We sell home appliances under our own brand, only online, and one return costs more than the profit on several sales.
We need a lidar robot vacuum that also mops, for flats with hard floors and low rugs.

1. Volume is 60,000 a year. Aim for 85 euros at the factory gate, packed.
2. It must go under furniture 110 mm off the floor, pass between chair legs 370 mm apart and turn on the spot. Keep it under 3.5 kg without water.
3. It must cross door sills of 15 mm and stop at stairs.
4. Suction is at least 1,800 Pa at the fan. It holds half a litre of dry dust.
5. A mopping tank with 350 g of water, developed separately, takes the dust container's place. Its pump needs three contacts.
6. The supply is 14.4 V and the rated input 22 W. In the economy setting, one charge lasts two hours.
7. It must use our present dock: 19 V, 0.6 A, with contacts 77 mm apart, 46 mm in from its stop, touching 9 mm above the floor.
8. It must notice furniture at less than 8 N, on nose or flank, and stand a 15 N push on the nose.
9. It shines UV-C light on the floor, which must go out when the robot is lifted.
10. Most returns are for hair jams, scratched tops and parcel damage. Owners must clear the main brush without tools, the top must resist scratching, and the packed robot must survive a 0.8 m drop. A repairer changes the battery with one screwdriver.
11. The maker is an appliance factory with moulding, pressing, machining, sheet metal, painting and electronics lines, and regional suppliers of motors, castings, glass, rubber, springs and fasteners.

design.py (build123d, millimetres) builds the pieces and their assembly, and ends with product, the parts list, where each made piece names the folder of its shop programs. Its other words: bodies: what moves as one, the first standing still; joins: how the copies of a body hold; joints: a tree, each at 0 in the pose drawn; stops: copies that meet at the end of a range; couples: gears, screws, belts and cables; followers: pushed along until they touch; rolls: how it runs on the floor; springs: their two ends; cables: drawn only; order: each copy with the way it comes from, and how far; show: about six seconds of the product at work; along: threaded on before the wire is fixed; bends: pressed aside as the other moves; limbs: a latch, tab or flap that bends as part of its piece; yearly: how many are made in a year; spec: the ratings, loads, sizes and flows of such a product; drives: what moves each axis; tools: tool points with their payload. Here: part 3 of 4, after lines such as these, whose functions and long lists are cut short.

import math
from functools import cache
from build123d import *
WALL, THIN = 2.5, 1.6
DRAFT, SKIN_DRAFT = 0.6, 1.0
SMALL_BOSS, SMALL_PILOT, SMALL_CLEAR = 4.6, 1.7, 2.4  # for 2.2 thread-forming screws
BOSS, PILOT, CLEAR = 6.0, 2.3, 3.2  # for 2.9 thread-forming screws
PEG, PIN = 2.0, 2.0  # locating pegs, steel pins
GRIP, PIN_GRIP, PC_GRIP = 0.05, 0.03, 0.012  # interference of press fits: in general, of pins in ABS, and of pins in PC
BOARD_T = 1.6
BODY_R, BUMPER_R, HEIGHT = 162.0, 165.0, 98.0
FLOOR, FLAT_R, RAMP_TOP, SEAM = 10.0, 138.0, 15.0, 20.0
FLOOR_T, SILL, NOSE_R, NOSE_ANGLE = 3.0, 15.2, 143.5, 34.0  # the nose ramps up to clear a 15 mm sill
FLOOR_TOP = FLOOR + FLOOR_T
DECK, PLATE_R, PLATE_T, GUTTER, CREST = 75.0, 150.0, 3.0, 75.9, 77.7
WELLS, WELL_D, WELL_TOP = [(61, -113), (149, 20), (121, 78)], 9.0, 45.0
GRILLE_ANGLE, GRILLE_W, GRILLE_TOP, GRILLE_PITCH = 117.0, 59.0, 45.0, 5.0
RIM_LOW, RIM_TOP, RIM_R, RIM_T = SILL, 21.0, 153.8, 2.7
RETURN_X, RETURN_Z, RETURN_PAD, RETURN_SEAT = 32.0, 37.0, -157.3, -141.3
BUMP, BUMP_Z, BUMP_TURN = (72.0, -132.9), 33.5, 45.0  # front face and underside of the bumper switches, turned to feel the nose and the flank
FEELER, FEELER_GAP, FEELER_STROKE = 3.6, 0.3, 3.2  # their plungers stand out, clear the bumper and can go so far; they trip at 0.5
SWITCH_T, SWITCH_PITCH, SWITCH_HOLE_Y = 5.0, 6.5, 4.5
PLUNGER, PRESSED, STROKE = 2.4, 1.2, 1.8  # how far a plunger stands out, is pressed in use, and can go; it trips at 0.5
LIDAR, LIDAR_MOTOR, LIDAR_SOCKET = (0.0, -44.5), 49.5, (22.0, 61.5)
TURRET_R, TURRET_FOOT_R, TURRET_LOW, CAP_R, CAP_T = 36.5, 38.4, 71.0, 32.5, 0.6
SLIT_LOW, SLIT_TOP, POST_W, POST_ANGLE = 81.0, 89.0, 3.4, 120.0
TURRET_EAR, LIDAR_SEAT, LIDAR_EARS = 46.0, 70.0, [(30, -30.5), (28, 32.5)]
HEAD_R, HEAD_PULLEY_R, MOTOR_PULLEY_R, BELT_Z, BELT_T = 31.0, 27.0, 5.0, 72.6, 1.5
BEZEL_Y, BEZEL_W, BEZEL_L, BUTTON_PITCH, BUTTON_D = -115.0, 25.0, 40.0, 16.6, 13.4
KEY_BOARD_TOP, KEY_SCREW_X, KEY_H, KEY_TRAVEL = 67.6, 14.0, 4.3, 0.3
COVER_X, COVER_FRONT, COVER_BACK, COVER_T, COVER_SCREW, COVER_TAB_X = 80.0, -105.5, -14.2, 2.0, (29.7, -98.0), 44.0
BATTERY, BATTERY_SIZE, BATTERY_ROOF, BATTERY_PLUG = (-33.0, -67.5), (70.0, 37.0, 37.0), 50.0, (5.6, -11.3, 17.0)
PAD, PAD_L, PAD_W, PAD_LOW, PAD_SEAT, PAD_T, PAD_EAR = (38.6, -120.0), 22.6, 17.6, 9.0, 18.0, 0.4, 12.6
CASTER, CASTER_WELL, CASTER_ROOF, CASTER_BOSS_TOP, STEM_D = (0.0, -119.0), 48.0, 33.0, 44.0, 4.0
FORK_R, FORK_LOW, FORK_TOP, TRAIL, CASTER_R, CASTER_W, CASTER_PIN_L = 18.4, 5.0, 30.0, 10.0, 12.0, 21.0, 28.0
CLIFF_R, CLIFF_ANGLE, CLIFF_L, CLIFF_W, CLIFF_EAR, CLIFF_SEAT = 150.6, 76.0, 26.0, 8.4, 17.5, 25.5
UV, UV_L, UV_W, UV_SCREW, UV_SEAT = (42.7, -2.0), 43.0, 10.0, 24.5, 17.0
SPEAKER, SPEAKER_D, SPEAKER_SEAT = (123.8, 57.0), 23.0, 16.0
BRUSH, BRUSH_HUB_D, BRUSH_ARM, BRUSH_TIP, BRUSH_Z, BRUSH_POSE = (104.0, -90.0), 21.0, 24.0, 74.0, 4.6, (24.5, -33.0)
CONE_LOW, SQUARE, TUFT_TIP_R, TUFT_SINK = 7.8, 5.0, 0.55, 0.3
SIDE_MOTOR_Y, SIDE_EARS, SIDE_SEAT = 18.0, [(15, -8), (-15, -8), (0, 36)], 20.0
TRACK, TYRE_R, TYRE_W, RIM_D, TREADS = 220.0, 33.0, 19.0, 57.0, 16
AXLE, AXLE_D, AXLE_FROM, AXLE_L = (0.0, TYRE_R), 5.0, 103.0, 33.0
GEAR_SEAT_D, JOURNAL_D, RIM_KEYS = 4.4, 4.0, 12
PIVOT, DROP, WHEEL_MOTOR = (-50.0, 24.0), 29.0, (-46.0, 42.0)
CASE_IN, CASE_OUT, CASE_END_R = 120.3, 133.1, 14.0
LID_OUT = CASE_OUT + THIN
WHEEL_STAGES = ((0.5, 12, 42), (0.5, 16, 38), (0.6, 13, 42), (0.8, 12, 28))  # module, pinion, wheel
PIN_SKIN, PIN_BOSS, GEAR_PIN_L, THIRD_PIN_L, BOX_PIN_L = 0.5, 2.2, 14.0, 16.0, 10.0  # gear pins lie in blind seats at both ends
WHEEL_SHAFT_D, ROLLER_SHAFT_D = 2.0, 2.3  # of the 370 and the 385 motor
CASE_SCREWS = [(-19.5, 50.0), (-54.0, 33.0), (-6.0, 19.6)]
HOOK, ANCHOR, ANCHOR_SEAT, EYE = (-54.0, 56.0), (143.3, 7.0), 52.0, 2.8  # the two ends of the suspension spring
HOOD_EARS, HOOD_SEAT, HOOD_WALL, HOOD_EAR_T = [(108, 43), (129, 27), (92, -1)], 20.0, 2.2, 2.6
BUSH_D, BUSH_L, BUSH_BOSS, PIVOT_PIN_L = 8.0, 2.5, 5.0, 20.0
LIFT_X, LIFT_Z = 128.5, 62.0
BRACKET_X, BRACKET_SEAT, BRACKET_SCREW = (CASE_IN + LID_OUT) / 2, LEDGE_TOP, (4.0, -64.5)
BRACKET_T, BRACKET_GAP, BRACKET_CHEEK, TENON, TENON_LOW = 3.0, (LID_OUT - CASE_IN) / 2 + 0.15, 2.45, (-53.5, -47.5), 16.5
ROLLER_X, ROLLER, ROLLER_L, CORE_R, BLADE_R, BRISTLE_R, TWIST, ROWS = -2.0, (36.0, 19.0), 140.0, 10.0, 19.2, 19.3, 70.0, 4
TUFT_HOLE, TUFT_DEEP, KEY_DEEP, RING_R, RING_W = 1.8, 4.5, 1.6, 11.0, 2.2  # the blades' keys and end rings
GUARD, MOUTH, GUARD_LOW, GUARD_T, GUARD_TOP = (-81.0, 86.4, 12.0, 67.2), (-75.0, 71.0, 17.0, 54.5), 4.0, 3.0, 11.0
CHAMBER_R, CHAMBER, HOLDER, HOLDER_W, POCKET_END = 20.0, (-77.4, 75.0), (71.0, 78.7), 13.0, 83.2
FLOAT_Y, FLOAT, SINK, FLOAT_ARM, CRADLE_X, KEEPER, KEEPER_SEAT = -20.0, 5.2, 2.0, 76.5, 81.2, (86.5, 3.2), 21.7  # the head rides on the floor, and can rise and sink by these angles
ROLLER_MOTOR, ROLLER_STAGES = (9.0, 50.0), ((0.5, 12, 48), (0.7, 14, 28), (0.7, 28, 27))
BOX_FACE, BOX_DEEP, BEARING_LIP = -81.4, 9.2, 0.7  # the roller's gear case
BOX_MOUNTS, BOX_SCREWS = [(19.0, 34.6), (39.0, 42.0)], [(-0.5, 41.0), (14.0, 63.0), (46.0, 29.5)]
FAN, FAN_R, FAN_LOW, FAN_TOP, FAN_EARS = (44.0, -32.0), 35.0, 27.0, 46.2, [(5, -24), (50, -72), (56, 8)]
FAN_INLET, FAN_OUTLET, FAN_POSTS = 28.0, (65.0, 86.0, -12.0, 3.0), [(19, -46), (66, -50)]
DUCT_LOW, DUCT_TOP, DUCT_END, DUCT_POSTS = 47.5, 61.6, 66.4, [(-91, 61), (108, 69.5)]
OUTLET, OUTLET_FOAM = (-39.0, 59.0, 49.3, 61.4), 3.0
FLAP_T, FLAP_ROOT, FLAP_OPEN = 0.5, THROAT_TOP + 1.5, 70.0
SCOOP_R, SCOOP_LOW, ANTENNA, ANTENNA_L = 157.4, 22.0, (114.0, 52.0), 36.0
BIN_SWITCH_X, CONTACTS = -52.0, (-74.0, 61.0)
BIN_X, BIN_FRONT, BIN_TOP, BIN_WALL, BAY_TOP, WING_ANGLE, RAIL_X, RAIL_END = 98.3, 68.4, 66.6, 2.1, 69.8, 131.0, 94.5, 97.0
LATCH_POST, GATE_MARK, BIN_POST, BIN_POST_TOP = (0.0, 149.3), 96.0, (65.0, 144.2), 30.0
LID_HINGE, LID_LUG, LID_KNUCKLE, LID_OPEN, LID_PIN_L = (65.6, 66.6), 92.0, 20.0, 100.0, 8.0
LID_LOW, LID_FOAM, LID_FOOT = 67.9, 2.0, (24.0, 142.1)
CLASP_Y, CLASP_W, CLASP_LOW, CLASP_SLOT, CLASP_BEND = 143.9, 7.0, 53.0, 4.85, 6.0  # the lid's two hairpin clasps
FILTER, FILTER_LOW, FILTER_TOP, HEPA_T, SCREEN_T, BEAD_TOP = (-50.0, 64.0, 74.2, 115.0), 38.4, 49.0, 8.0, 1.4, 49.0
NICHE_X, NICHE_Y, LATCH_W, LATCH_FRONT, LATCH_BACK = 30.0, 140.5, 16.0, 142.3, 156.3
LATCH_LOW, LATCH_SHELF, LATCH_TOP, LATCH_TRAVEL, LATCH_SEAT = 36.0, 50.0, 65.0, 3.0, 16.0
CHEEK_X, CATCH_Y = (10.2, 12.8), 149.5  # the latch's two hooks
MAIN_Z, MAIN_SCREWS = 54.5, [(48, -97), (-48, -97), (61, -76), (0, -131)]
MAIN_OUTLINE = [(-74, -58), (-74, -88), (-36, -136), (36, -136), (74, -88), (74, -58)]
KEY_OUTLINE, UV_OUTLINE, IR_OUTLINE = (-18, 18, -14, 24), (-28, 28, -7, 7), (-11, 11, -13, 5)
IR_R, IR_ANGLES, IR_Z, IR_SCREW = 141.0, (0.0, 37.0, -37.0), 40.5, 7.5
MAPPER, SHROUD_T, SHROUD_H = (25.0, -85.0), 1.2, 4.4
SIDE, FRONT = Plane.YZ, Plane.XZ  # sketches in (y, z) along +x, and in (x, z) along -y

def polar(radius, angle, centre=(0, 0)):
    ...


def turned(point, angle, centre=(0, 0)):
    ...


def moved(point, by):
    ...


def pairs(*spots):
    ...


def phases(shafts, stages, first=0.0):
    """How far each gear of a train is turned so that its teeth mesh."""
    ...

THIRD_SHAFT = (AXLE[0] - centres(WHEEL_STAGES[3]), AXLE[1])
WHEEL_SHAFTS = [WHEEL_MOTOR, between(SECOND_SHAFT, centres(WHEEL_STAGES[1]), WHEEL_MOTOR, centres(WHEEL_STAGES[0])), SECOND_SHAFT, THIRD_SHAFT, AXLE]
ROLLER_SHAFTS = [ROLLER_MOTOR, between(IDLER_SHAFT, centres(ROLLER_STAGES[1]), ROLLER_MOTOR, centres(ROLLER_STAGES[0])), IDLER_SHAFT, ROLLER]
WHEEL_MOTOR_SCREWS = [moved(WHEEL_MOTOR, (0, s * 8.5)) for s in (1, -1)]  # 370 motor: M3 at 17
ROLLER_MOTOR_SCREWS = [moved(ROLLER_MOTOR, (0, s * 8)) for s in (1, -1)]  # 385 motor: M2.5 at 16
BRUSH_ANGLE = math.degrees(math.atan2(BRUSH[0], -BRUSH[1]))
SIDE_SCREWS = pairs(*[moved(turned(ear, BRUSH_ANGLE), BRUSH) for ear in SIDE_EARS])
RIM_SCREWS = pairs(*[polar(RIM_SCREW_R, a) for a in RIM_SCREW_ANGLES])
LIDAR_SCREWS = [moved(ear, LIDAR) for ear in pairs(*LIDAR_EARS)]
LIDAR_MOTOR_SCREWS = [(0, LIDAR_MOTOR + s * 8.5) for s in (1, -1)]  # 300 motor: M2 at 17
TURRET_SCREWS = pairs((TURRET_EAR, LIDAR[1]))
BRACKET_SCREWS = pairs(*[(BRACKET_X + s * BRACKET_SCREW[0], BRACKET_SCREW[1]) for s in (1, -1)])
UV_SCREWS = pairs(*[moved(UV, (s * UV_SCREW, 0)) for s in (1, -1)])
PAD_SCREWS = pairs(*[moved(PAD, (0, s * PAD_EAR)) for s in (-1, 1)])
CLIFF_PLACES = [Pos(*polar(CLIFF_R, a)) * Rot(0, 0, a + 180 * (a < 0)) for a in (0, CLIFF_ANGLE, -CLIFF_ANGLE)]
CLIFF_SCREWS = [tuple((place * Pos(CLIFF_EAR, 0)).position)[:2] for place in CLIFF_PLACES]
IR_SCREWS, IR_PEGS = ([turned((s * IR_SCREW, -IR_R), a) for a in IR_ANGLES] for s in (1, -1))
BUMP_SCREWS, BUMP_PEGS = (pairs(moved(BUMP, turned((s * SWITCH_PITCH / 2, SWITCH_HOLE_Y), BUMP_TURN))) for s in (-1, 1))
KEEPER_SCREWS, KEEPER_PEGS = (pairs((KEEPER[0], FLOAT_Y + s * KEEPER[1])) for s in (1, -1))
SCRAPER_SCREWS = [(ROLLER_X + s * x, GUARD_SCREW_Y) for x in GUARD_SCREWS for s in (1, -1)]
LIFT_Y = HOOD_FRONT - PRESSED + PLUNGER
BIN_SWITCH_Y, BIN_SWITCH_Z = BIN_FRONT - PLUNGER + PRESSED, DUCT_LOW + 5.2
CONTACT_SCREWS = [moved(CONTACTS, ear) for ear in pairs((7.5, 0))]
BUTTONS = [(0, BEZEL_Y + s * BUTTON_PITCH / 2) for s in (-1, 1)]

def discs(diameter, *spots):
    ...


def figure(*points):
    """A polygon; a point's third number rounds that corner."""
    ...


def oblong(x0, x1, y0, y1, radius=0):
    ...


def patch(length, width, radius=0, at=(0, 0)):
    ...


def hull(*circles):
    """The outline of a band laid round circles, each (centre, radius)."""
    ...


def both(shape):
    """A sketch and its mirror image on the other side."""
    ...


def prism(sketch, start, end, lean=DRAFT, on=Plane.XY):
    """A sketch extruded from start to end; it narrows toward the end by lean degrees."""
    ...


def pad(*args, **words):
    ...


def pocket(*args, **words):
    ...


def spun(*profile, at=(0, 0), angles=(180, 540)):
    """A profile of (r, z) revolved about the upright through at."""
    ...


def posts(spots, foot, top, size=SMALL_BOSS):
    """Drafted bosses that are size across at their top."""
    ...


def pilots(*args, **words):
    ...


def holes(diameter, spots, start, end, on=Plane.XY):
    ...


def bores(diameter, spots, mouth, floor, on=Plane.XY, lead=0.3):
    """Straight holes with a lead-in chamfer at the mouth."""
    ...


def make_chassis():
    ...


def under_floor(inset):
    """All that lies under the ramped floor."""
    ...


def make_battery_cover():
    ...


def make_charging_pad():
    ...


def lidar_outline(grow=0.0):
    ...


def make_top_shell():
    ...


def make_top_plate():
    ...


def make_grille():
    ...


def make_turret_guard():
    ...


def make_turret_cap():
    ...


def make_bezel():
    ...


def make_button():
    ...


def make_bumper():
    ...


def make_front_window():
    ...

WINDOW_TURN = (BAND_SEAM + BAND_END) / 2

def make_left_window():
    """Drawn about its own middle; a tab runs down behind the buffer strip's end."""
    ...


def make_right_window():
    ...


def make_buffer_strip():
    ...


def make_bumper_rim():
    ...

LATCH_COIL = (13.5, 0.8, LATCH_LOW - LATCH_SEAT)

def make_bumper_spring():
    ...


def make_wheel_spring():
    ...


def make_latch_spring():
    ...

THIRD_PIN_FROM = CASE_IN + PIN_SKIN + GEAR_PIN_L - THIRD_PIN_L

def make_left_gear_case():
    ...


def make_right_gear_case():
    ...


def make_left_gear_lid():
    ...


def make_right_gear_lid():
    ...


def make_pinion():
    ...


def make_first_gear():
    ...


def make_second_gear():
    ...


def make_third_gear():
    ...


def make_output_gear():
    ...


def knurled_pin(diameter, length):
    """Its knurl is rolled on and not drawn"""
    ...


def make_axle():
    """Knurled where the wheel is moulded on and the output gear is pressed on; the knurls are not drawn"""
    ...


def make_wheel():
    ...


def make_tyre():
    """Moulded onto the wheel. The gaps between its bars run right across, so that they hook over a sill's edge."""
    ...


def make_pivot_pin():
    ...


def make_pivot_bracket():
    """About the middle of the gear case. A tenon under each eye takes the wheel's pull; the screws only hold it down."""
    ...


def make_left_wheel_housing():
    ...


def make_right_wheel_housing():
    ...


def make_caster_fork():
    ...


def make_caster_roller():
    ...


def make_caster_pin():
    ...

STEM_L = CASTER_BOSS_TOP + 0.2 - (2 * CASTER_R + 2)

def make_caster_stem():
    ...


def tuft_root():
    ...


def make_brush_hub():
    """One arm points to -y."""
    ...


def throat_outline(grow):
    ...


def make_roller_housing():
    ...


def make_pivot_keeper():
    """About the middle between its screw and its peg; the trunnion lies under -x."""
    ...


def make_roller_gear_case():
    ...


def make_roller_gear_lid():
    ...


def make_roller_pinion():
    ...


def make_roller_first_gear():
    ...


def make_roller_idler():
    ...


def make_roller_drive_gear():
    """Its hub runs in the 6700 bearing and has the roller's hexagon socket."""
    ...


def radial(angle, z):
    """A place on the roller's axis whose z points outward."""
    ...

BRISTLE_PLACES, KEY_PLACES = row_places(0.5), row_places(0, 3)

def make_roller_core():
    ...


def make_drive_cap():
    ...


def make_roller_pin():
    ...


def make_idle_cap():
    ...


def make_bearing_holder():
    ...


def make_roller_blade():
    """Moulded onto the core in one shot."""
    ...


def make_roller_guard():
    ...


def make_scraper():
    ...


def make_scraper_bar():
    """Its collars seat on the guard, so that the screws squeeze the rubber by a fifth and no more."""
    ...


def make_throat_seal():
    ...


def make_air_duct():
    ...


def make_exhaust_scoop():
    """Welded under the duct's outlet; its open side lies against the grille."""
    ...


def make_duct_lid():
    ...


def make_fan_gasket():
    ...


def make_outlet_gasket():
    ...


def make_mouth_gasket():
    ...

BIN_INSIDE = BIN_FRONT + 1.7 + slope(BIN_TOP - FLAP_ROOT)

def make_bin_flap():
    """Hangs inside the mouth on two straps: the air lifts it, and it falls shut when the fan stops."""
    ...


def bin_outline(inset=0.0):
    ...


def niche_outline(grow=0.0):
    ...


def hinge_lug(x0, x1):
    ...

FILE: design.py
@cache
def make_bin():
    with BuildPart() as part:
        wings = discs(2 * BODY_R) - discs(2 * BODY_R - 5.4) & figure((0, 0), polar(300, WING_ANGLE + 0.3), polar(300, -WING_ANGLE - 0.3))
        pad((discs(2 * BODY_R) & oblong(-BIN_X, BIN_X, BIN_FRONT - 2, 200)) + wings, FLOOR, BIN_TOP)
        pocket(oblong(-120, 120, 0, BIN_FRONT), 0, HEIGHT, 0)
        add(under_floor(0), mode=Mode.SUBTRACT)
        pocket(both(oblong(RAIL_X - 0.3, BIN_X + 1, 0, 125)), 0, FLOOR_TOP + 0.05, 0)  # runs on the rails
        room = bin_outline(BIN_WALL) + oblong(-BIN_X + BIN_WALL, BIN_X - BIN_WALL, BIN_FRONT + 1.7, 100)
        rooms = prism(room - niche_outline(1.4), BIN_TOP, FLOOR) + prism(room & niche_outline(), BIN_TOP, FLOOR)
        add(rooms - under_floor(2) - prism(both(oblong(RAIL_X - 2.2, 120, 0, 125)), 0, FLOOR_TOP + 2, 0), mode=Mode.SUBTRACT)
        pocket(discs(4, (0, GATE_MARK)), FLOOR, FLOOR + 0.3, 0)
        add([post - under_floor(1) for post in posts(pairs(BIN_POST), FLOOR, BIN_POST_TOP, 4.4)])
        pilots(pairs(BIN_POST), BIN_POST_TOP, BIN_POST_TOP - 8, 2)
        # Latch guides, stops and spring seat
        clip = prism(discs(2 * BODY_R - 3), 0, HEIGHT, 0) - under_floor(1)
        cross = lambda size, rib: patch(size, rib, at=LATCH_POST) + patch(rib, size, at=LATCH_POST)
        add(prism(cross(LATCH_COIL[0] + 1, 1.6), FLOOR, LATCH_SEAT) & clip)
        pad(cross(LATCH_COIL[0] - 2.4, 1.3), LATCH_SEAT, LATCH_SEAT + 4, 1)
        add(prism(both(oblong(LATCH_W - 8.2, LATCH_W - 6, NICHE_Y - 0.5, LATCH_FRONT + 0.1)), FLOOR, LATCH_SHELF - 5.5) & clip)
        add(prism(both(oblong(LATCH_W - 0.1, LATCH_W + 2.3, NICHE_Y - 0.5, 165)), FLOOR, LATCH_TOP) & clip)
        add(prism(both(oblong(LATCH_W - 8, LATCH_W - 6.2, NICHE_Y - 0.5, 165)), FLOOR, LATCH_LOW - LATCH_TRAVEL) & clip)
        add(prism(both(oblong(LATCH_W - 8.2, LATCH_W - 6, LATCH_BACK - 0.1, 165)), FLOOR, LATCH_SHELF - 5.5) & clip)
        # Mouth, outlet, finger opening and hinge lugs
        pocket(throat_outline(0) + oblong(*OUTLET, 1), -BIN_FRONT + 1, -BIN_FRONT - 4, 0, FRONT)
        pocket(oblong(-LATCH_W + 1, LATCH_W - 1, LATCH_SHELF - 4, LATCH_TOP - 3, 4), -BODY_R - 1, -LATCH_BACK, 0, FRONT)
        add([hinge_lug(s * LID_LUG, s * (LID_LUG + 4)) for s in (1, -1)])
        holes(PIN - PC_GRIP, [LID_HINGE], -BIN_X, BIN_X, SIDE)
    return part.part


def filter_outline(grow=0.0):
    return oblong(FILTER[0] - grow, FILTER[1] + grow, FILTER[2] - grow, FILTER[3] + grow, 2 + grow)


FILTER_Y = (FILTER[2] + FILTER[3]) / 2
FILTER_ENDS = ((FILTER[0], -1), (FILTER[1], 1))
FILTER_FACE = BIN_FRONT + 1.7 + 2.2


def lid_outline(inset):
    return bin_outline(0.7 + inset) - niche_outline(0.2 + inset)


def lid_stop():
    """Meets the bin's front wall when the lid stands open."""
    y, z = LID_HINGE
    return figure(*[turned(p, -LID_OPEN, LID_HINGE) for p in ((y + 1.5, z), (y - 1.5, z - 1.5), (BIN_FRONT - 1.2, z - 6.5), (BIN_FRONT, z - 6.5), (BIN_FRONT, z - 4))])


def lid_clasp():
    """Side view of a hairpin: a finger pushes its free end forward, and its barb catches under the latch cover."""
    top, catch = LID_LOW + THIN, LATCH_TOP - 0.05
    corners = [(0, top), (0.2, CLASP_LOW, 1.5), (3.6, CLASP_LOW, 1.5), (4.35, catch - 3.2), (5.6, catch - 0.4), (5.6, catch), (4.7, catch), (4.65, top), (3.55, top), (3.45, catch),
               (2.5, CLASP_LOW + 1.1, 0.4), (1.35, CLASP_LOW + 1.1, 0.4), (1.2, top)]
    return figure(*[(CLASP_Y + y, *rest) for y, *rest in corners])


@cache
def make_bin_lid():
    """The filter box hangs under it; two feet limit the gasket's squeeze."""
    top = LID_LOW + THIN
    with BuildPart() as part:
        pad(lid_outline(0) + both(oblong(LID_FOOT[0] - CLASP_W / 2, LID_FOOT[0] + CLASP_W / 2, NICHE_Y - 2, CLASP_Y + 0.6)), LID_LOW, top, 0)
        pad(discs(2.4, *pairs(LID_FOOT)), LID_LOW, LATCH_TOP + THIN, 0)
        add(prism(lid_clasp(), -NICHE_X, NICHE_X, 0, SIDE) & prism(both(patch(CLASP_W, 30, at=LID_FOOT)), top, CLASP_LOW - 1))
        box = oblong(FILTER[0] - 2.2, FILTER[1] + 2.2, FILTER_FACE - 1, FILTER[3] + 2.2, 2)
        add(prism(box, LID_LOW, FILTER_LOW) & prism(oblong(-100, 100, FILTER_FACE, 160), 0, HEIGHT, 0))
        pocket(filter_outline(0.3), FILTER_LOW, FILTER_TOP)
        pocket(filter_outline(-1.2), FILTER_TOP, LID_LOW)
        pocket(oblong(*OUTLET[:2], FILTER_TOP + 1.3, OUTLET[3], 1), -FILTER_FACE + 1, -FILTER[2] - 3, SKIN_DRAFT, FRONT)
        for x, way in FILTER_ENDS:  # beads for the screen's clips
            pad(figure((x + way * 1.2, BEAD_TOP), (x + way * 2.9, BEAD_TOP), (x + way * 2.9, BEAD_TOP - 0.4), (x + way * 1.2, BEAD_TOP - 3.6)), -FILTER_Y - 7, -FILTER_Y + 7, 0, FRONT)
        for side in (1, -1):
            lug = hull((LID_HINGE, 2.4), ((LID_HINGE[0] + 0.5, top - 0.8), 0.8)) + oblong(LID_HINGE[0], BIN_FRONT + 2, LID_LOW, top) + lid_stop()
            pad(lug, side * (LID_LUG - LID_KNUCKLE), side * (LID_LUG - 0.3), on=SIDE)
            bores(PIN + 0.2, [LID_HINGE], side * (LID_LUG - 0.3), side * (LID_LUG - LID_PIN_L / 2 - 0.4), SIDE)
    return part.part


def make_lid_gasket():
    """Seals the lid on the bin's rim."""
    with BuildPart() as part:
        pad(lid_outline(0) - lid_outline(3.1), 0, LID_FOAM, 0)
    return part.part


def make_filter_screen():
    """The coarse screen closes the filter box; a clip at each end reaches up outside it."""
    low, catch = FILTER_LOW - SCREEN_T, BEAD_TOP + 0.05
    with BuildPart() as part:
        pad(oblong(FILTER[0] - 2, FILTER[1] + 2, FILTER[2] - 1.5, FILTER[3] + 1.8, 2), low, FILTER_LOW, 0)
        pad(filter_outline() - filter_outline(-1.1), FILTER_LOW, FILTER_TOP - HEPA_T)
        slots = [patch(2.2, 10, at=(FILTER[0] + 6.6 + 3.6 * k, FILTER_Y + 12 * row)).face() for k in range(29) for row in (-1, 0, 1)]
        pocket(Sketch(slots), low, FILTER_LOW, 0)
        for x, way in FILTER_ENDS:
            arm = [(3.15, low), (3.05, catch), (2.15, catch), (2.15, catch + 0.4), (3.2, catch + 2.4), (4.1, catch + 2.4), (4.35, low)]
            pad(figure(*[(x + way * out, z) for out, z in arm]), -FILTER_Y - 6, -FILTER_Y + 6, 0, FRONT)
            for end in (1, -1):  # the arm stands on two feet, so that the mould reaches under its barb
                pad(oblong(x + way * 1.5, x + way * 4.3, FILTER_Y + end * 5.9, FILTER_Y + end * 9), low, FILTER_LOW, 0)
            pocket(oblong(x + way * 1.2, x + way * 3.1, FILTER_Y - 6, FILTER_Y + 6), low, FILTER_LOW, 0)
    return part.part


def make_filter_foam():
    with BuildPart() as part:
        pad(filter_outline(-1.2), 0, 3, 0)
    return part.part


def make_latch():
    """Pressed down through the opening in the bin's rear wall; the 25 degree ramps of its two hooks let the bin click in."""
    tip = BAY_TOP + LATCH_TRAVEL - 0.7
    with BuildPart() as part:
        pad(oblong(-LATCH_W, LATCH_W, LATCH_FRONT, LATCH_BACK, 1), LATCH_LOW, LATCH_SHELF)
        pocket(oblong(-LATCH_W + THIN, LATCH_W - THIN, LATCH_FRONT + THIN, LATCH_BACK - THIN), LATCH_LOW, LATCH_SHELF - THIN)
        pad(oblong(-LATCH_W + 1.2, LATCH_W - 1.2, LATCH_FRONT + 0.15, LATCH_FRONT + 2.2), LATCH_SHELF, LATCH_TOP)
        hook = figure((LATCH_FRONT + 0.2, LATCH_SHELF), (CATCH_Y + 0.25, LATCH_SHELF), (CATCH_Y, tip), (CATCH_Y - 0.6, tip), (LATCH_FRONT + 0.42, BAY_TOP - 0.6))
        add(prism(hook, -LATCH_W, LATCH_W, 0, SIDE) & prism(both(oblong(*CHEEK_X, 130, 160)), LATCH_SHELF, tip + 1))
        pad(patch(2 * LATCH_W - 2, 1.3, at=LATCH_POST), LATCH_SHELF - 1, LATCH_LOW)  # the spring bears on this rib, round the post
        pad(discs(7, LATCH_POST), LATCH_SHELF - 1, LATCH_LOW - 4)
        pocket(discs(4.2, LATCH_POST), LATCH_LOW - 4, LATCH_SHELF - THIN)
    return part.part


def make_latch_cover():
    """Its slots guide the latch's hooks close under the catch, and take the lid's clasps."""
    with BuildPart() as part:
        pad(niche_outline(-0.15) & bin_outline(2.3), LATCH_TOP, LATCH_TOP + THIN, 0)
        pocket(both(oblong(CHEEK_X[0] - 0.1, CHEEK_X[1] + 0.1, LATCH_FRONT + 0.28, CATCH_Y + 0.3)), LATCH_TOP, BAY_TOP, 0)
        pocket(both(patch(CLASP_W + 0.6, CLASP_SLOT + 0.2, at=(LID_FOOT[0], CLASP_Y + CLASP_SLOT / 2 - 0.1))), LATCH_TOP, BAY_TOP, 0)
    return part.part


def make_lid_pin():
    """Knurled where it sits in the bin's lug."""
    return knurled_pin(PIN, LID_PIN_L)


# Circuit boards, bare

def bare_board(outline, spots, hole):
    with BuildPart() as part:
        pad(outline, 0, BOARD_T, 0)
        holes(hole, spots, 0, BOARD_T)
    return part.part


def make_main_board():
    return bare_board(figure(*MAIN_OUTLINE), MAIN_SCREWS, CLEAR)


def make_button_board():
    return bare_board(oblong(*KEY_OUTLINE), pairs((KEY_SCREW_X, 0)), SMALL_CLEAR)


def make_uv_board():
    return bare_board(oblong(*UV_OUTLINE), pairs((UV_SCREW, 0)), SMALL_CLEAR)


def make_infrared_board():
    return bare_board(oblong(*IR_OUTLINE), pairs((IR_SCREW, 0)), SMALL_CLEAR)


def shroud_tunnels(grow):
    return both(oblong(IR_SCREW - 2.2 - grow, IR_SCREW + 2.2 + grow, IR_OUTLINE[2] - 4 + grow, -4 + grow))


def make_infrared_shroud():
    """Two black tunnels on an infrared board, so that the receiver sees neither the emitter nor its glint on the window."""
    with BuildPart() as part:
        pad(shroud_tunnels(SHROUD_T), 0, SHROUD_H + SHROUD_T)
        pad(oblong(-IR_SCREW, IR_SCREW, -6.5, -3.5), SHROUD_H, SHROUD_H + SHROUD_T, 0)
        pad(both(hull(((IR_SCREW, 0), 2.5), ((IR_SCREW, -3), 2.5))), 0, THIN, 0)
        pocket(shroud_tunnels(0), 0, SHROUD_H)
        holes(SMALL_CLEAR, pairs((IR_SCREW, 0)), 0, THIN)
    return part.part


# Bought parts

@cache
def make_screw(diameter, length, head, height, point):
    """A pan head screw with a cross recess."""
    r = diameter / 2
    with BuildPart() as part:
        add(spun((0, -length), (0.2 * r if point else 0.77 * r, -length), (r, (0.8 if point else 0.12) * diameter - length), (r, 0), (head / 2, 0), (head / 2, 0.55 * height), (0.32 * head, height), (0, height)))
        pocket(patch(0.5 * head, 0.12 * head) + patch(0.12 * head, 0.5 * head), 0.45 * height, height, 0)
    return part.part


def make_tapping_screw(diameter, length):
    return make_screw(diameter, length, 1.9 * diameter, 0.83 * diameter, True)


@cache
def make_dowel(diameter, length):
    with BuildPart() as part:
        pad(discs(diameter), 0, length, 0)
        chamfer(part.edges().filter_by(GeomType.CIRCLE), diameter / 10)
    return part.part


def make_ring(bore, outside, width):
    with BuildPart() as part:
        pad(discs(outside) - discs(bore), 0, width, 0)
    return part.part


def make_can_motor(diameter, length, boss, pitch, thread, shaft):
    """A brushed can motor; its shaft points along +z from the front face."""
    r, bore = diameter / 2, shaft / 2 + 0.05
    with BuildPart() as part:
        add(spun((bore, 1.5), (boss / 2, 1.5), (boss / 2, 0), (r, 0, 0.8), (r, -length, 0.5), (4, -length), (4, -length - 1.5), (bore, -length - 1.5)))
        holes(thread, [(0, pitch / 2), (0, -pitch / 2)], 0, -4)
        pad(both(patch(0.8, 2.8, at=(r - 3, 0))), -length, -length - 3.5, 0)
    return part.part


def make_wheel_motor():
    """370 motor with its Hall encoder board and socket."""
    with BuildPart() as part:
        add(make_can_motor(24.4, 30.8, 6.4, 17, 3, WHEEL_SHAFT_D))
        pad(discs(23) - discs(4), -32.2, -33.2, 0)
        pad(patch(12, 3.6, at=(0, 8)), -33.2, -37.5, 0)
    return part.part


def make_rotor(shaft, tail, disc):
    """A motor's shaft, with the encoder's magnet if it has one."""
    with BuildPart() as part:
        pad(discs(shaft), tail, 5.8, 0)
        pad(discs(disc), tail, tail + 2.4, 0)
    return part.part

def make_side_gearmotor():
    """About its output; -y points away from the robot's middle."""
    with BuildPart() as part:
        pad(hull(((0, 0), 9.2), ((0, SIDE_MOTOR_Y), 13)), 15, 27, 0)
        pad(discs(8.6), 11, 15, 0)
        pad(discs(24.4, (0, SIDE_MOTOR_Y)), 27, 40, 0)
        pad(discs(7, (0, SIDE_MOTOR_Y)), 40, 41.2, 0)
        for ear in SIDE_EARS:
            pad(hull((ear, 3.4), ((0, SIDE_MOTOR_Y * (ear[1] > 0)), 6)), SIDE_SEAT, SIDE_SEAT + 1.6, 0)
        holes(SMALL_CLEAR, SIDE_EARS, SIDE_SEAT, SIDE_SEAT + 2)
        holes(6.1, [(0, 0)], 11, 24)
    return part.part


def make_side_shaft():
    low = BRUSH_Z + 1.4
    with BuildPart() as part:
        pad(patch(SQUARE, SQUARE, 0.6), low, 10.9, 0)
        pad(discs(6), 10.9, 23.9, 0)
        holes(SMALL_PILOT, [(0, 0)], low, low + 7)
    return part.part


def make_tuft():
    """A bundle of nylon bristles that fans out. They are set 12 degrees down, 6 under the floor at their tips, and are drawn as the floor bends them."""
    with BuildPart() as part:
        add(tuft_root())
        for row in (-1, 1):
            for u in range(-2, 3):
                root, tip = Vector(0.62 * u, -BRUSH_ARM - 1, BRUSH_Z + 0.4 * row), Vector(2.3 * u + 0.575 * row, -BRUSH_TIP + 0.25 * u * u, TUFT_TIP_R - TUFT_SINK)
                knee = root + (tip - root) * 0.45 - Vector(0, 0, 1)
                rings = [Wire.make_circle(r, Plane(at, x_dir=(1, 0, 0), z_dir=(0, -1, 0))) for at, r in ((root, 0.29), (knee, 0.42), (tip, TUFT_TIP_R))]
                add(Solid.make_loft(rings))
    return part.part


def make_bristle():
    """One tuft of the roller, from the roller's axis outward; a staple holds it in its hole."""
    r = (TUFT_HOLE + GRIP) / 2
    with BuildPart() as part:
        add(spun((0, CORE_R - 2.8), (r, CORE_R - 2.8), (r, CORE_R), (2.1, BRISTLE_R - 0.15), (0, BRISTLE_R)))
    return part.part


def make_fan():
    x0, x1, y0, y1 = FAN_OUTLET
    with BuildPart() as part:
        spout = figure(FAN, (FAN[0] + FAN_R - 0.2, FAN[1]), (FAN[0] + FAN_R + 1, y0 - 10), (x1 + 3.2, y0 - 3), (x1 + 3.2, y1 + 3.2, 3), (x0 - 3.2, y1 + 3.2, 3), (x0 - 3.2, y0))
        pad(discs(2 * FAN_R, FAN) + spout, FAN_LOW, FAN_TOP, 0)
        pad(discs(32, FAN), FAN_LOW - 7, FAN_LOW, 0)
        for ear in FAN_EARS:
            pad(hull((ear, 3.4), (FAN, 14)), FAN_LOW, FAN_LOW + 1.6, 0)
        pad(discs(5, *FAN_POSTS), FAN_TOP, DUCT_LOW, 0)
        way = discs(2 * FAN_R - 3, FAN) + figure((FAN[0] + 18, FAN[1]), (FAN[0] + FAN_R - 1.7, FAN[1]), (FAN[0] + FAN_R - 0.5, y0 - 9.4), (x1, y0 - 2.6), (x1, y1), (x0, y1), (x0, y0))
        pocket(way, FAN_LOW + 1.6, FAN_TOP - 4, 0)
        pocket(discs(FAN_INLET - 2, FAN) + oblong(*FAN_OUTLET, 2), FAN_TOP - 5, FAN_TOP, 0)
        holes(3.1, [FAN], FAN_LOW - 6, FAN_LOW + 2)
        holes(SMALL_CLEAR, FAN_EARS, FAN_LOW, FAN_LOW + 2)
        holes(SMALL_PILOT, FAN_POSTS, DUCT_LOW, FAN_TOP - 4)
    return part.part


def make_impeller():
    low = FAN_LOW + 2.2
    with BuildPart() as part:
        add(spun((0, FAN_LOW - 5.9), (1.5, FAN_LOW - 5.9), (1.5, low), (30, low), (30, low + 1.2), (9, low + 1.2), (3, low + 7), (0, low + 7)))
        vane = figure((12, -0.5), (22, 4.5), (26.5, 13.5), (25.6, 13.9), (21.3, 5.3), (11.6, 0.4)).face()
        pad(Sketch([Rot(0, 0, 40 * k) * vane for k in range(9)]), low + 1, low + 9, 0)
        pad(discs(60) - discs(26), low + 9, low + 10, 0)
    return part.part


def make_lidar_base():
    with BuildPart() as part:
        pad(lidar_outline(), 64, TURRET_LOW - 0.5, 0)
        for ear in pairs(*LIDAR_EARS):
            pad(hull((ear, 3.4), ((0, 0), 14)), LIDAR_SEAT - 2, LIDAR_SEAT, 0)
        holes(SMALL_CLEAR, pairs(*LIDAR_EARS), LIDAR_SEAT - 2, TURRET_LOW)
        holes(30.1, [(0, 0)], 65.5, TURRET_LOW)
        holes(2 * MOTOR_PULLEY_R + 2.4, [(0, LIDAR_MOTOR)], 64, TURRET_LOW)
        holes(2.2, LIDAR_MOTOR_SCREWS, 64, TURRET_LOW)
        holes(4.4, LIDAR_MOTOR_SCREWS, 66, TURRET_LOW)
        pad(patch(11, 5, at=(0, LIDAR_SOCKET[0] + 2.5)), 64, LIDAR_SOCKET[1] - 2, 0)
    return part.part


def make_lidar_motor():
    with BuildPart() as part:
        pad(discs(24.4), 51.5, 64, 0)
        holes(2.1, [(0, 0)], 53, 64)
        holes(2, [moved(p, (0, -LIDAR_MOTOR)) for p in LIDAR_MOTOR_SCREWS], 64, 60)
    return part.part


def groove(radius):
    low, top = BELT_Z - BELT_T / 2 - 0.05, BELT_Z + BELT_T / 2 + 0.05
    return [(radius + 1, low - 0.7), (radius + 1, low), (radius, low), (radius, top), (radius + 1, top), (radius + 1, top + 0.7)]


def make_lidar_pulley():
    rim = groove(MOTOR_PULLEY_R)
    with BuildPart() as part:
        add(spun((0, 53.1), (1, 53.1), (1, rim[0][1]), *rim, (0, rim[-1][1])))
    return part.part


def make_lidar_head():
    """Its lens looks to -y."""
    rim, middle = groove(HEAD_PULLEY_R), (SLIT_LOW + SLIT_TOP) / 2
    with BuildPart() as part:
        add(spun((0, 65.6), (15, 65.6), (15, rim[0][1]), *rim, (HEAD_R, rim[-1][1] + 1), (HEAD_R, HEIGHT - 4, 1.5), (0, HEIGHT - 4)))
        pocket(discs(13, (0, middle)), HEAD_R + 1, HEAD_R - 5, 10, FRONT)
        pocket(discs(7, (20, middle)), HEAD_R + 1, HEAD_R - 13, 0, FRONT)
    return part.part


def make_lidar_belt():
    """Its round section is drawn square"""
    loop = lambda grow: hull(((0, 0), HEAD_PULLEY_R + grow), ((0, LIDAR_MOTOR), MOTOR_PULLEY_R + grow))
    with BuildPart() as part:
        pad(loop(BELT_T) - loop(0), BELT_Z - BELT_T / 2, BELT_Z + BELT_T / 2, 0)
    return part.part


def make_battery():
    """Four 18650 cells with their protection board, in a sleeve, with a keyed 5-way socket on one end."""
    length, width, height = BATTERY_SIZE
    with BuildPart() as part:
        pad(patch(width, height, 9, (0, height / 2)), -length / 2, length / 2, 0, SIDE)
        chamfer(part.faces().filter_by(Axis.X).edges(), 1)
        thick, y, top = BATTERY_PLUG
        pad(patch(14.4, 8, at=(y, top - 4)), length / 2 - 2, length / 2 + thick, 0, SIDE)
    return part.part


def make_switch(stroke):
    """Lies flat; its plunger points to -y from y = 0."""
    with BuildPart() as part:
        pad(oblong(-6.4, 6.4, 0, 6.5), 0, SWITCH_T, 0)
        holes(2.3, pairs((SWITCH_PITCH / 2, SWITCH_HOLE_Y)), 0, SWITCH_T)
        pocket(patch(2.1, 3.1, at=(0, SWITCH_T / 2)), 0, -2 - stroke, 0, FRONT)
        pad(Sketch([patch(0.8, 3, at=(x, 8)).face() for x in (-5, 0, 5)]), 2.2, 2.8, 0)
    return part.part


def make_plunger():
    with BuildPart() as part:
        pad(patch(2, 3, at=(0, SWITCH_T / 2)), PLUNGER, -2, 0, FRONT)
    return part.part


def make_feeler():
    """The plunger of a bumper switch; its round nose slides on the bumper's rib."""
    with BuildPart() as part:
        pad(patch(2, 3, at=(0, SWITCH_T / 2)), FEELER, -2, 0, FRONT)
        fillet(part.faces().sort_by(Axis.Y)[0].edges().filter_by(Axis.Z), 0.9)
    return part.part


def make_antenna():
    with BuildPart() as part:
        pad(patch(ANTENNA_L, 12, 1), 0, 0.8, 0)
    return part.part


def make_key_switch():
    with BuildPart() as part:
        pad(patch(6, 6), 0, 3.4, 0)
        holes(3.6, [(0, 0)], 1.5 - KEY_TRAVEL, 3.4)
    return part.part


def make_key_stem():
    with BuildPart() as part:
        pad(discs(3.5), 1.5, KEY_H, 0)
    return part.part


def make_cliff_sensor():
    with BuildPart() as part:
        pad(patch(CLIFF_L, CLIFF_W, 1), SILL + 0.1, CLIFF_SEAT + 6, 0)
        pad(hull(((CLIFF_EAR, 0), 3.2), ((0, 0), 3.6)), CLIFF_SEAT, CLIFF_SEAT + 1.6, 0)
        holes(SMALL_CLEAR, [(CLIFF_EAR, 0)], CLIFF_SEAT, CLIFF_SEAT + 2)
        pocket(both(oblong(0.7, CLIFF_L / 2 - 1, -CLIFF_W / 2 + 1, CLIFF_W / 2 - 1, 0.6)), SILL, SILL + 0.7, 0)
    return part.part


def make_uv_window():
    with BuildPart() as part:
        pad(patch(UV_L, UV_W, 1), 0, 1, 0)
    return part.part


def make_speaker():
    r = SPEAKER_D / 2
    with BuildPart() as part:
        add(spun((0, 1.6), (r - 2, 0.6), (r - 2, 0), (r, 0), (r, 2.4), (6, 3.4), (6, 5.4), (0, 5.4)))
    return part.part


def make_tank_contacts():
    """Spring pins that feed the pump of the mopping container."""
    with BuildPart() as part:
        pad(oblong(-10.5, 10.5, -3, 3, 1), 0, 1.6, 0)
        pad(oblong(-4.8, 4.8, -3, 4), 0, 5, 0)
        pad(discs(1.5, (-3, 2.5), (0, 2.5), (3, 2.5)), -4, -7.2, 0, FRONT)
        holes(SMALL_CLEAR, pairs((7.5, 0)), 0, 2)
    return part.part


def make_hepa_filter():
    with BuildPart() as part:
        pad(filter_outline(), 0, HEPA_T, 0)
        pleats = [figure((x - 1.4, 0), (x + 1.4, 0), (x, HEPA_T - 1.5)).face() for x in range(int(FILTER[0]) + 6, int(FILTER[1]) - 4, 4)]
        pocket(Sketch(pleats), -FILTER[2] - 3, -FILTER[3] + 3, 0, FRONT)
    return part.part


# Placing

SIDES = (1, -1)
WHEEL_PHASES = phases(WHEEL_SHAFTS, WHEEL_STAGES)
ROLLER_POSE, LENS_POSE = 185.0, 70.0
ROLLER_PHASES = phases(ROLLER_SHAFTS[::-1], [(m, large, small) for m, small, large in ROLLER_STAGES[::-1]], ROLLER_POSE)[::-1]
BOX_FLOOR = -BOX_FACE + THIN


def across(side, x, spot, turn=0.0):
    """A place at side * x and spot (y, z), whose z points outboard."""
    return Plane((side * x, *spot), x_dir=(0, 1, 0), z_dir=(side, 0, 0)).location * Rot(0, 0, side * turn)


def standing(spots, z):
    return [Pos(*spot, z) for spot in spots]


def hanging(spots, z):
    return [Pos(*spot, z) * Rot(180, 0, 0) for spot in spots]


def handed(*spot):
    return [(side * spot[0], *spot[1:]) for side in SIDES]


if __name__ == "__main__":
    medium, long = (make_tapping_screw(2.2, n) for n in (6.5, 9.5))
    stout, deep = (make_tapping_screw(2.9, n) for n in (9.5, 13))
    switch, plunger, pinion, tuft, gasket = make_switch(STROKE), make_plunger(), make_pinion(), make_tuft(), make_outlet_gasket()
    floor, bush = CASE_IN + THIN, lambda shaft: make_ring(shaft + 0.06, BUSH_D, BUSH_L)
    on_shaft = lambda k, piece, lift=0.0: [across(s, floor + lift, WHEEL_SHAFTS[k], WHEEL_PHASES[k]) * piece for s in SIDES]
    in_box = lambda k, lift=0.0: across(-1, BOX_FLOOR + lift, ROLLER_SHAFTS[k], ROLLER_PHASES[k])
    copies = lambda places, piece: [place * piece for place in places]
    outboard = lambda x, spots: [across(s, x, spot) for s in SIDES for spot in spots]
    brushes = [Pos(*spot) * Rot(0, 0, pose) for spot, pose in zip(pairs(BRUSH), BRUSH_POSE)]
    roller = across(1, ROLLER_X, ROLLER, ROLLER_POSE)
    lift_switches, bump_switches = standing(pairs((LIFT_X, LIFT_Y)), LIFT_Z), [Pos(*spot, BUMP_Z) * Rot(0, 0, s * BUMP_TURN) for spot, s in zip(pairs(BUMP), SIDES)]
    bin_switch = Pos(BIN_SWITCH_X, BIN_SWITCH_Y, BIN_SWITCH_Z) * Rot(0, 0, 180)
    outlet = lambda y: Pos((OUTLET[0] + OUTLET[1]) / 2, y, (OUTLET[2] + OUTLET[3]) / 2) * Rot(90, 0, 0)
    rearward = Rot(-90, 0, 0)
    assembly = Compound(children=[
        Pos() * make_chassis(),  # Chassis-1
        Pos() * make_battery_cover(),  # Battery cover-1
        *copies(hanging(pairs(COVER_SCREW), FLOOR + 2), medium),  # Cover screw
        Pos(*BATTERY, BATTERY_ROOF - BATTERY_SIZE[2]) * make_battery(),  # Battery-1
        *copies(standing(pairs(PAD), PAD_LOW), make_charging_pad()),  # Charging pad
        *copies(standing(PAD_SCREWS, PAD_SEAT + PAD_T), medium),  # Pad screw
        *copies(CLIFF_PLACES, make_cliff_sensor()),  # Cliff sensor
        *copies(standing(CLIFF_SCREWS, CLIFF_SEAT + 1.6), medium),  # Cliff screw
        *copies(standing(pairs(UV), FLOOR + 0.1), make_uv_window()),  # UV window
        *copies([Pos(*spot, UV_SEAT + BOARD_T) * Rot(180, 0, 90 - 90 * s) for spot, s in zip(pairs(UV), SIDES)], make_uv_board()),  # UV board
        *copies(standing(UV_SCREWS, UV_SEAT + BOARD_T), medium),  # UV screw
        Pos(*SPEAKER, SPEAKER_SEAT) * make_speaker(),  # Speaker-1
        Pos(0, 0, MAIN_Z) * make_main_board(),  # Main board-1
        *copies(standing(MAIN_SCREWS, MAIN_Z + BOARD_T), stout),  # Board screw
        *copies([Rot(0, 0, a) * Pos(0, -IR_R, IR_Z) for a in IR_ANGLES], make_infrared_board()),  # Infrared board
        *copies([Rot(0, 0, a) * Pos(0, -IR_R, IR_Z + BOARD_T) for a in IR_ANGLES], make_infrared_shroud()),  # Infrared shroud
        *copies(standing(IR_SCREWS, IR_Z + BOARD_T + THIN), long),  # Infrared screw
        Pos() * make_top_shell(),  # Top shell-1
        *copies(hanging(pairs(*WELLS), WELL_TOP), deep),  # Shell screw
        Rot(0, 0, GRILLE_ANGLE) * make_grille(),  # Grille-1
        Pos(0, 0, DECK) * make_top_plate(),  # Top plate-1
        Pos(*LIDAR) * make_turret_guard(),  # Turret guard-1
        *copies(standing(TURRET_SCREWS, TURRET_LOW + THIN), medium),  # Turret screw
        Pos(*LIDAR, HEIGHT - CAP_T) * make_turret_cap(),  # Turret cap-1
        Pos(*LIDAR) * make_lidar_base(),  # Lidar base-1
        Pos(*LIDAR) * Rot(0, 0, LENS_POSE) * make_lidar_head(),  # Lidar head-1
        Pos(*moved(LIDAR, (0, LIDAR_MOTOR))) * make_lidar_motor(),  # Lidar motor-1
        Pos(*moved(LIDAR, (0, LIDAR_MOTOR))) * make_lidar_pulley(),  # Lidar pulley-1
        *copies(standing([moved(LIDAR, p) for p in LIDAR_MOTOR_SCREWS], 66), make_screw(2, 4, 4, 1.6, False)),  # Lidar motor screw
        Pos(*LIDAR) * make_lidar_belt(),  # Lidar belt-1
        *copies(hanging(LIDAR_SCREWS, LIDAR_SEAT - 2), medium),  # Lidar screw
        Pos() * make_bezel(),  # Bezel-1
        *copies(standing(BUTTONS, 0), make_button()),  # Button
        Pos(0, BEZEL_Y, KEY_BOARD_TOP - BOARD_T) * make_button_board(),  # Button board-1
        *copies(hanging(pairs((KEY_SCREW_X, BEZEL_Y)), KEY_BOARD_TOP - BOARD_T), medium),  # Button screw
        *copies(standing(BUTTONS, KEY_BOARD_TOP), make_key_switch()),  # Key switch
        *copies(standing(BUTTONS, KEY_BOARD_TOP), make_key_stem()),  # Key stem
        Pos() * make_bumper(),  # Bumper-1
        Pos() * make_front_window(),  # Front window-1
        Rot(0, 0, WINDOW_TURN) * make_left_window(),  # Left window-1
        Rot(0, 0, -WINDOW_TURN) * make_right_window(),  # Right window-1
        Pos() * make_buffer_strip(),  # Buffer strip-1
        Pos() * make_bumper_rim(),  # Bumper rim-1
        *copies(hanging(RIM_SCREWS, RIM_LOW + 1.9), long),  # Rim screw
        *copies([Pos(p) * rearward for p in handed(RETURN_X, RETURN_PAD, RETURN_Z)], make_bumper_spring()),  # Bumper spring
        *copies(bump_switches, make_switch(FEELER_STROKE)),  # Bumper switch
        *copies(bump_switches, make_feeler()),  # Bumper plunger
        *copies(standing(BUMP_SCREWS, BUMP_Z + SWITCH_T), long),  # Switch screw
        Pos() * make_left_gear_case(),  # Left gear case-1
        Pos() * make_right_gear_case(),  # Right gear case-1
        Pos() * make_left_gear_lid(),  # Left gear lid-1
        Pos() * make_right_gear_lid(),  # Right gear lid-1
        *copies(outboard(LID_OUT, CASE_SCREWS), long),  # Case screw
        *copies([across(s, CASE_IN, WHEEL_MOTOR, 90 - 90 * s) for s in SIDES], make_wheel_motor()),  # Wheel motor
        *copies(outboard(CASE_IN, [WHEEL_MOTOR]), make_rotor(WHEEL_SHAFT_D, -36.5, 11)),  # Wheel rotor
        *copies(outboard(floor, WHEEL_MOTOR_SCREWS), make_screw(3, 5, 5.6, 2.4, False)),  # Wheel motor screw
        *on_shaft(0, pinion, 0.1),  # Pinion
        *on_shaft(1, make_first_gear()),  # First gear
        *on_shaft(2, make_second_gear()),  # Second gear
        *on_shaft(3, make_third_gear()),  # Third gear
        *on_shaft(4, make_output_gear()),  # Output gear
        *copies(outboard(CASE_IN + PIN_SKIN, WHEEL_SHAFTS[1:3]), make_dowel(PIN, GEAR_PIN_L)),  # Gear pin
        *copies(outboard(THIRD_PIN_FROM, [THIRD_SHAFT]), make_dowel(PIN, THIRD_PIN_L)),  # Third pin
        *copies(outboard(AXLE_FROM, [AXLE]), make_axle()),  # Axle
        *copies(outboard(CASE_IN - BUSH_BOSS, [AXLE]), bush(AXLE_D)),  # Inner bush
        *copies(outboard(CASE_OUT, [AXLE]), bush(JOURNAL_D)),  # Outer bush
        *copies(outboard(TRACK / 2, [AXLE]), make_wheel()),  # Wheel
        *copies(outboard(TRACK / 2, [AXLE]), make_tyre()),  # Tyre
        *copies(standing(pairs((BRACKET_X, 0)), 0), make_pivot_bracket()),  # Pivot bracket
        *copies(outboard(BRACKET_X - PIVOT_PIN_L / 2, [PIVOT]), make_pivot_pin()),  # Pivot pin
        *copies(standing(BRACKET_SCREWS, BRACKET_SEAT + BRACKET_T), long),  # Bracket screw
        Pos() * make_left_wheel_housing(),  # Left wheel housing-1
        Pos() * make_right_wheel_housing(),  # Right wheel housing-1
        *copies(standing(pairs(*HOOD_EARS), HOOD_SEAT + HOOD_EAR_T), stout),  # Housing screw
        *copies(outboard(ANCHOR[0] + 1.5, [HOOK]) + standing(pairs(ANCHOR), HOOK[1] + 1.5), make_ring(2.7, 6, 0.5)),  # Eye washer
        *copies(outboard(ANCHOR[0] + 2, [HOOK]) + standing(pairs(ANCHOR), HOOK[1] + 2), medium),  # Eye screw
        *copies([Pos(p) * rearward for p in handed(ANCHOR[0], HOOK[0] + EYE, HOOK[1])], make_wheel_spring()),  # Wheel spring
        *copies(lift_switches, switch),  # Lift switch
        *copies(lift_switches, plunger),  # Lift plunger
        *copies(standing(pairs((LIFT_X - SWITCH_PITCH / 2, LIFT_Y + SWITCH_HOLE_Y)), LIFT_Z + SWITCH_T), long),  # Lift screw
        Pos(*CASTER) * make_caster_fork(),  # Caster fork-1
        Pos(*CASTER, CASTER_BOSS_TOP + 0.2 - STEM_L) * make_caster_stem(),  # Caster stem-1
        across(1, 0, (CASTER[1] + TRAIL, CASTER_R)) * make_caster_roller(),  # Caster roller-1
        across(1, -CASTER_PIN_L / 2, (CASTER[1] + TRAIL, CASTER_R)) * make_caster_pin(),  # Caster pin-1
        *copies([Pos(s * BRUSH[0], BRUSH[1]) * Rot(0, 0, s * BRUSH_ANGLE) for s in SIDES], make_side_gearmotor()),  # Side gearmotor
        *copies(brushes, make_side_shaft()),  # Side shaft
        *copies(standing(SIDE_SCREWS, SIDE_SEAT + 1.6), medium),  # Gearmotor screw
        *copies(brushes, make_brush_hub()),  # Brush hub
        *copies([place * Rot(0, 0, 120 * k) for place in brushes for k in range(3)], tuft),  # Tuft
        *copies(hanging(pairs(BRUSH), BRUSH_Z - 0.1), medium),  # Brush screw
        Pos() * make_roller_housing(),  # Roller housing-1
        Pos() * make_throat_seal(),  # Throat seal-1
        *copies([Pos(s * KEEPER[0], FLOAT_Y, KEEPER_SEAT) * Rot(0, 0, 90 - 90 * s) for s in SIDES], make_pivot_keeper()),  # Pivot keeper
        *copies(standing(KEEPER_SCREWS, KEEPER_SEAT + 1.8), medium),  # Keeper screw
        Pos() * make_roller_gear_case(),  # Roller gear case-1
        Pos() * make_roller_gear_lid(),  # Roller gear lid-1
        *copies([across(-1, BOX_FLOOR, spot) for spot in BOX_MOUNTS], medium),  # Mount screw
        *copies([across(-1, BOX_FLOOR + BOX_DEEP, spot) for spot in BOX_SCREWS], medium),  # Box screw
        across(-1, -BOX_FACE, ROLLER_MOTOR) * make_can_motor(27.7, 38, 10, 16, 2.5, ROLLER_SHAFT_D),  # Roller motor-1
        across(-1, -BOX_FACE, ROLLER_MOTOR) * make_rotor(ROLLER_SHAFT_D, -41, ROLLER_SHAFT_D),  # Roller rotor-1

        *copies([across(-1, BOX_FLOOR, spot) for spot in ROLLER_MOTOR_SCREWS], make_screw(2.5, 5, 5, 2.1, False)),  # Roller motor screw
        in_box(0, 0.1) * make_roller_pinion(),  # Roller pinion-1
        in_box(1) * make_roller_first_gear(),  # Roller first gear-1
        in_box(2) * make_roller_idler(),  # Roller idler-1
        in_box(3) * make_roller_drive_gear(),  # Roller drive gear-1
        *copies([across(-1, PIN_SKIN - BOX_FACE, spot) for spot in ROLLER_SHAFTS[1:3]], make_dowel(PIN, BOX_PIN_L)),  # Box pin
        across(-1, BEARING_LIP - CHAMBER[0], ROLLER) * make_ring(10, 12, 4),  # Drive inner ring-1
        across(-1, BEARING_LIP - CHAMBER[0], ROLLER) * make_ring(12.1, 15, 4),  # Drive outer ring-1
        roller * make_roller_core(),  # Roller core-1
        roller * make_roller_blade(),  # Roller blade-1
        *copies([roller * radial(*place) for place in BRISTLE_PLACES], make_bristle()),  # Bristle
        across(-1, ROLLER_L / 2 - ROLLER_X, ROLLER, ROLLER_POSE) * make_drive_cap(),  # Drive cap-1
        roller * Pos(0, 0, ROLLER_L / 2) * make_idle_cap(),  # Idle cap-1
        roller * Pos(0, 0, ROLLER_L / 2 - 4) * make_roller_pin(),  # Roller pin-1
        across(1, HOLDER[0] + 0.5, ROLLER) * make_ring(3, 5.2, 4),  # Idle inner ring-1
        across(1, HOLDER[0] + 0.5, ROLLER) * make_ring(5.3, 10, 4),  # Idle outer ring-1
        across(1, HOLDER[0], ROLLER) * make_bearing_holder(),  # Bearing holder-1
        Pos() * make_roller_guard(),  # Roller guard-1
        Pos() * make_scraper(),  # Scraper-1
        Pos() * make_scraper_bar(),  # Scraper bar-1
        *copies(hanging(SCRAPER_SCREWS, GUARD_LOW + 1.9), medium),  # Scraper screw
        Pos() * make_fan(),  # Fan-1
        Pos(*FAN) * make_impeller(),  # Impeller-1
        *copies(standing(FAN_EARS, FAN_LOW + 1.6), medium),  # Fan screw
        Pos(0, 0, FAN_TOP) * make_fan_gasket(),  # Fan gasket-1
        Pos() * make_air_duct(),  # Air duct-1
        Pos() * make_duct_lid(),  # Duct lid-1
        Pos() * make_exhaust_scoop(),  # Exhaust scoop-1
        Pos(*ANTENNA, DUCT_TOP + 1.5) * make_antenna(),  # Antenna-1
        *copies(standing(DUCT_POSTS + FAN_POSTS, DUCT_LOW + THIN), medium),  # Duct screw
        bin_switch * switch,  # Bin switch-1
        bin_switch * Pos(0, PRESSED) * plunger,  # Bin plunger-1
        bin_switch * Pos(SWITCH_PITCH / 2, SWITCH_HOLE_Y, SWITCH_T) * long,  # Switch screw-3
        Pos(*CONTACTS, BIN_SWITCH_Z) * make_tank_contacts(),  # Tank contacts-1
        *copies(standing(CONTACT_SCREWS, BIN_SWITCH_Z + 1.6), medium),  # Contact screw
        Pos() * make_bin(),  # Bin-1
        *copies([outlet(BIN_FRONT), outlet(FILTER_FACE)], gasket),  # Outlet gasket
        Pos(0, BIN_FRONT) * Rot(90, 0, 0) * make_mouth_gasket(),  # Mouth gasket-1
        Pos(0, BIN_INSIDE + FLAP_T, FLAP_ROOT) * Rot(90 + DRAFT, 0, 0) * Pos(0, -FLAP_ROOT) * make_bin_flap(),  # Bin flap-1
        Pos() * make_bin_lid(),  # Bin lid-1
        Pos(0, 0, LID_LOW - LID_FOAM) * make_lid_gasket(),  # Lid gasket-1
        *copies(outboard(LID_LUG - LID_PIN_L / 2, [LID_HINGE]), make_lid_pin()),  # Lid pin
        Pos(0, 0, FILTER_TOP - HEPA_T) * make_hepa_filter(),  # HEPA filter-1
        Pos(0, 0, FILTER_LOW) * make_filter_foam(),  # Filter foam-1
        Pos() * make_filter_screen(),  # Filter screen-1
        Pos() * make_latch(),  # Latch-1
        Pos(*LATCH_POST, LATCH_SEAT) * make_latch_spring(),  # Latch spring-1
        Pos() * make_latch_cover(),  # Latch cover-1
    ])


# The product

X, Y, Z = [1, 0, 0], [0, 1, 0], [0, 0, 1]
UP, DOWN, AHEAD, BEHIND, LEFT, RIGHT = Z, [0, 0, -1], [0, -1, 0], Y, X, [-1, 0, 0]
WHITE, BLACK, GREY, GOLD, SMOKE = "#f4f4f4 plastic", "#1e1e20 plastic", "#a9abad plastic", "#c9a04e", "#3c4a52 clear plastic"
WHEEL_RATIO = math.prod(large / small for _, small, large in WHEEL_STAGES)
ROLLER_RATIO = math.prod(large / small for _, small, large in ROLLER_STAGES)
HANDS = ((1, 1, "left"), (2, -1, "right"))


def made(material, finish, *names, **more):
    return {name: {"folder": name.lower().replace(" ", "_"), "material": material, "finish": finish, **more} for name in names}


def bought(what, *names, **more):
    return {name: {"bought": what, **more} for name in names}


def unit(what, *parts, **more):
    """The fixed and moving parts of one bought unit, each (name, grams, finish)."""
    return {name: {"bought": what, "grams": grams, "finish": finish, **more} for name, grams, finish in parts}


def tapped(d, pitch, spacing, face=0):
    return [{"male": False, "d": d, "pitch": pitch, "from": [0, s * spacing / 2, face], "to": [0, s * spacing / 2, face - 4]} for s in SIDES]


def each(name, last, first=1):
    return [f"{name}-{k}" for k in range(first, last + 1)]


def own(name, count, k):
    """The copies of a piece that belong to side k."""
    return each(name, count * k, count * (k - 1) + 1)


def put(names, way=None, travel=70, **more):
    names = [names] if isinstance(names, str) else names
    return {"put": names, **({"from": way, "travel": travel} if way else {}), **more}


def hinge(name, on, at, axis, **more):
    return {"name": name, "type": "hinge", "on": on, "moves": name, "at": list(at), "axis": axis, **more}


def slide(name, on, at, axis, span, **more):
    return {"name": name, "type": "slide", "on": on, "moves": name, "at": list(at), "axis": axis, "range": span, **more}


PIECES = {
    **made("PC-ABS V0", BLACK, "Chassis", "Battery cover"),  # they enclose the cells
    **made("ABS", BLACK, "Bumper rim", "Grille", "Left gear case", "Right gear case", "Left gear lid", "Right gear lid", "Left wheel housing", "Right wheel housing",
           "Wheel", "Roller housing", "Roller core", "Scraper bar", "Air duct", "Duct lid", "Exhaust scoop", "Infrared shroud"),
    **made("ABS", WHITE, "Top shell", "Turret guard", "Bumper"),
    **made("ABS", GREY, "Roller guard", "Latch", "Drive cap", "Idle cap"),
    **made("acetal (POM)", GREY, "Bearing holder"),
    **made("ABS", GOLD + " plastic", "Bezel", "Button"),  # moulded in their colour
    **made("PC", "#2c2c2e plastic", "Front window", "Left window", "Right window"),  # passes infrared
    **made("PC", SMOKE, "Bin", "Bin lid", "Latch cover"),
    **made("acetal (POM)", BLACK, "Caster fork", "Pivot bracket", "Pivot keeper", "Roller gear case", "Roller gear lid"),
    **made("acetal (POM)", WHITE, "Pinion", "Roller pinion", "Second gear", "Output gear", "Roller idler", "Filter screen"),
    **made("PA6", "#e8e0c8 plastic", "First gear", "Third gear", "Roller first gear", "Roller drive gear"),
    **made("PA6", BLACK, "Caster roller"),
    **made("PP", GREY, "Brush hub"),
    **made("TPE", "#a8a69f rubber", "Tyre"),
    **made("rubber EPDM", "#2a2a2a rubber", "Buffer strip", "Scraper", "Bin flap"),
    **made("TPE", "#2a2a2a rubber", "Throat seal"),  # 30 Shore A
    **made("TPE", GOLD + " rubber", "Roller blade"),
    **made("foam", "#303030 foam", "Fan gasket", "Outlet gasket", "Mouth gasket", "Lid gasket", "Filter foam"),
    **made("aluminium 5052-H32", "brass", "Turret cap"),  # anodised gold; its circular grain is left off
    **made("brass C260", "nickel", "Charging pad"),
    **made("stainless steel 304", "stainless steel", "Axle", "Caster stem", "Caster pin", "Pivot pin", "Roller pin", "Lid pin", "Bumper spring", "Wheel spring", "Latch spring"),
    **made("FR4", "green", "Main board", "Button board", "Infrared board"),
    **made("FR4", "black", "UV board"),
    **bought("toughened glass 3 mm, cut to size and printed white on its back", "Top plate", material="glass", finish="#ececee gloss paint", grams=490),
    **bought("quartz glass 43 x 10 x 1", "UV window", material="glass", finish="clear", grams=1),
    **bought("lithium-ion pack 4S 18650, 14.4 V 2600 mAh, with protection board, thermistor and 5-way socket", "Battery", finish="#1f62c9 plastic", grams=200),
    **bought("infrared cliff sensor 3.3 V", "Cliff sensor", finish=BLACK, grams=4),
    **bought("speaker 23 mm 8 ohm 1 W", "Speaker", finish="steel", grams=5),
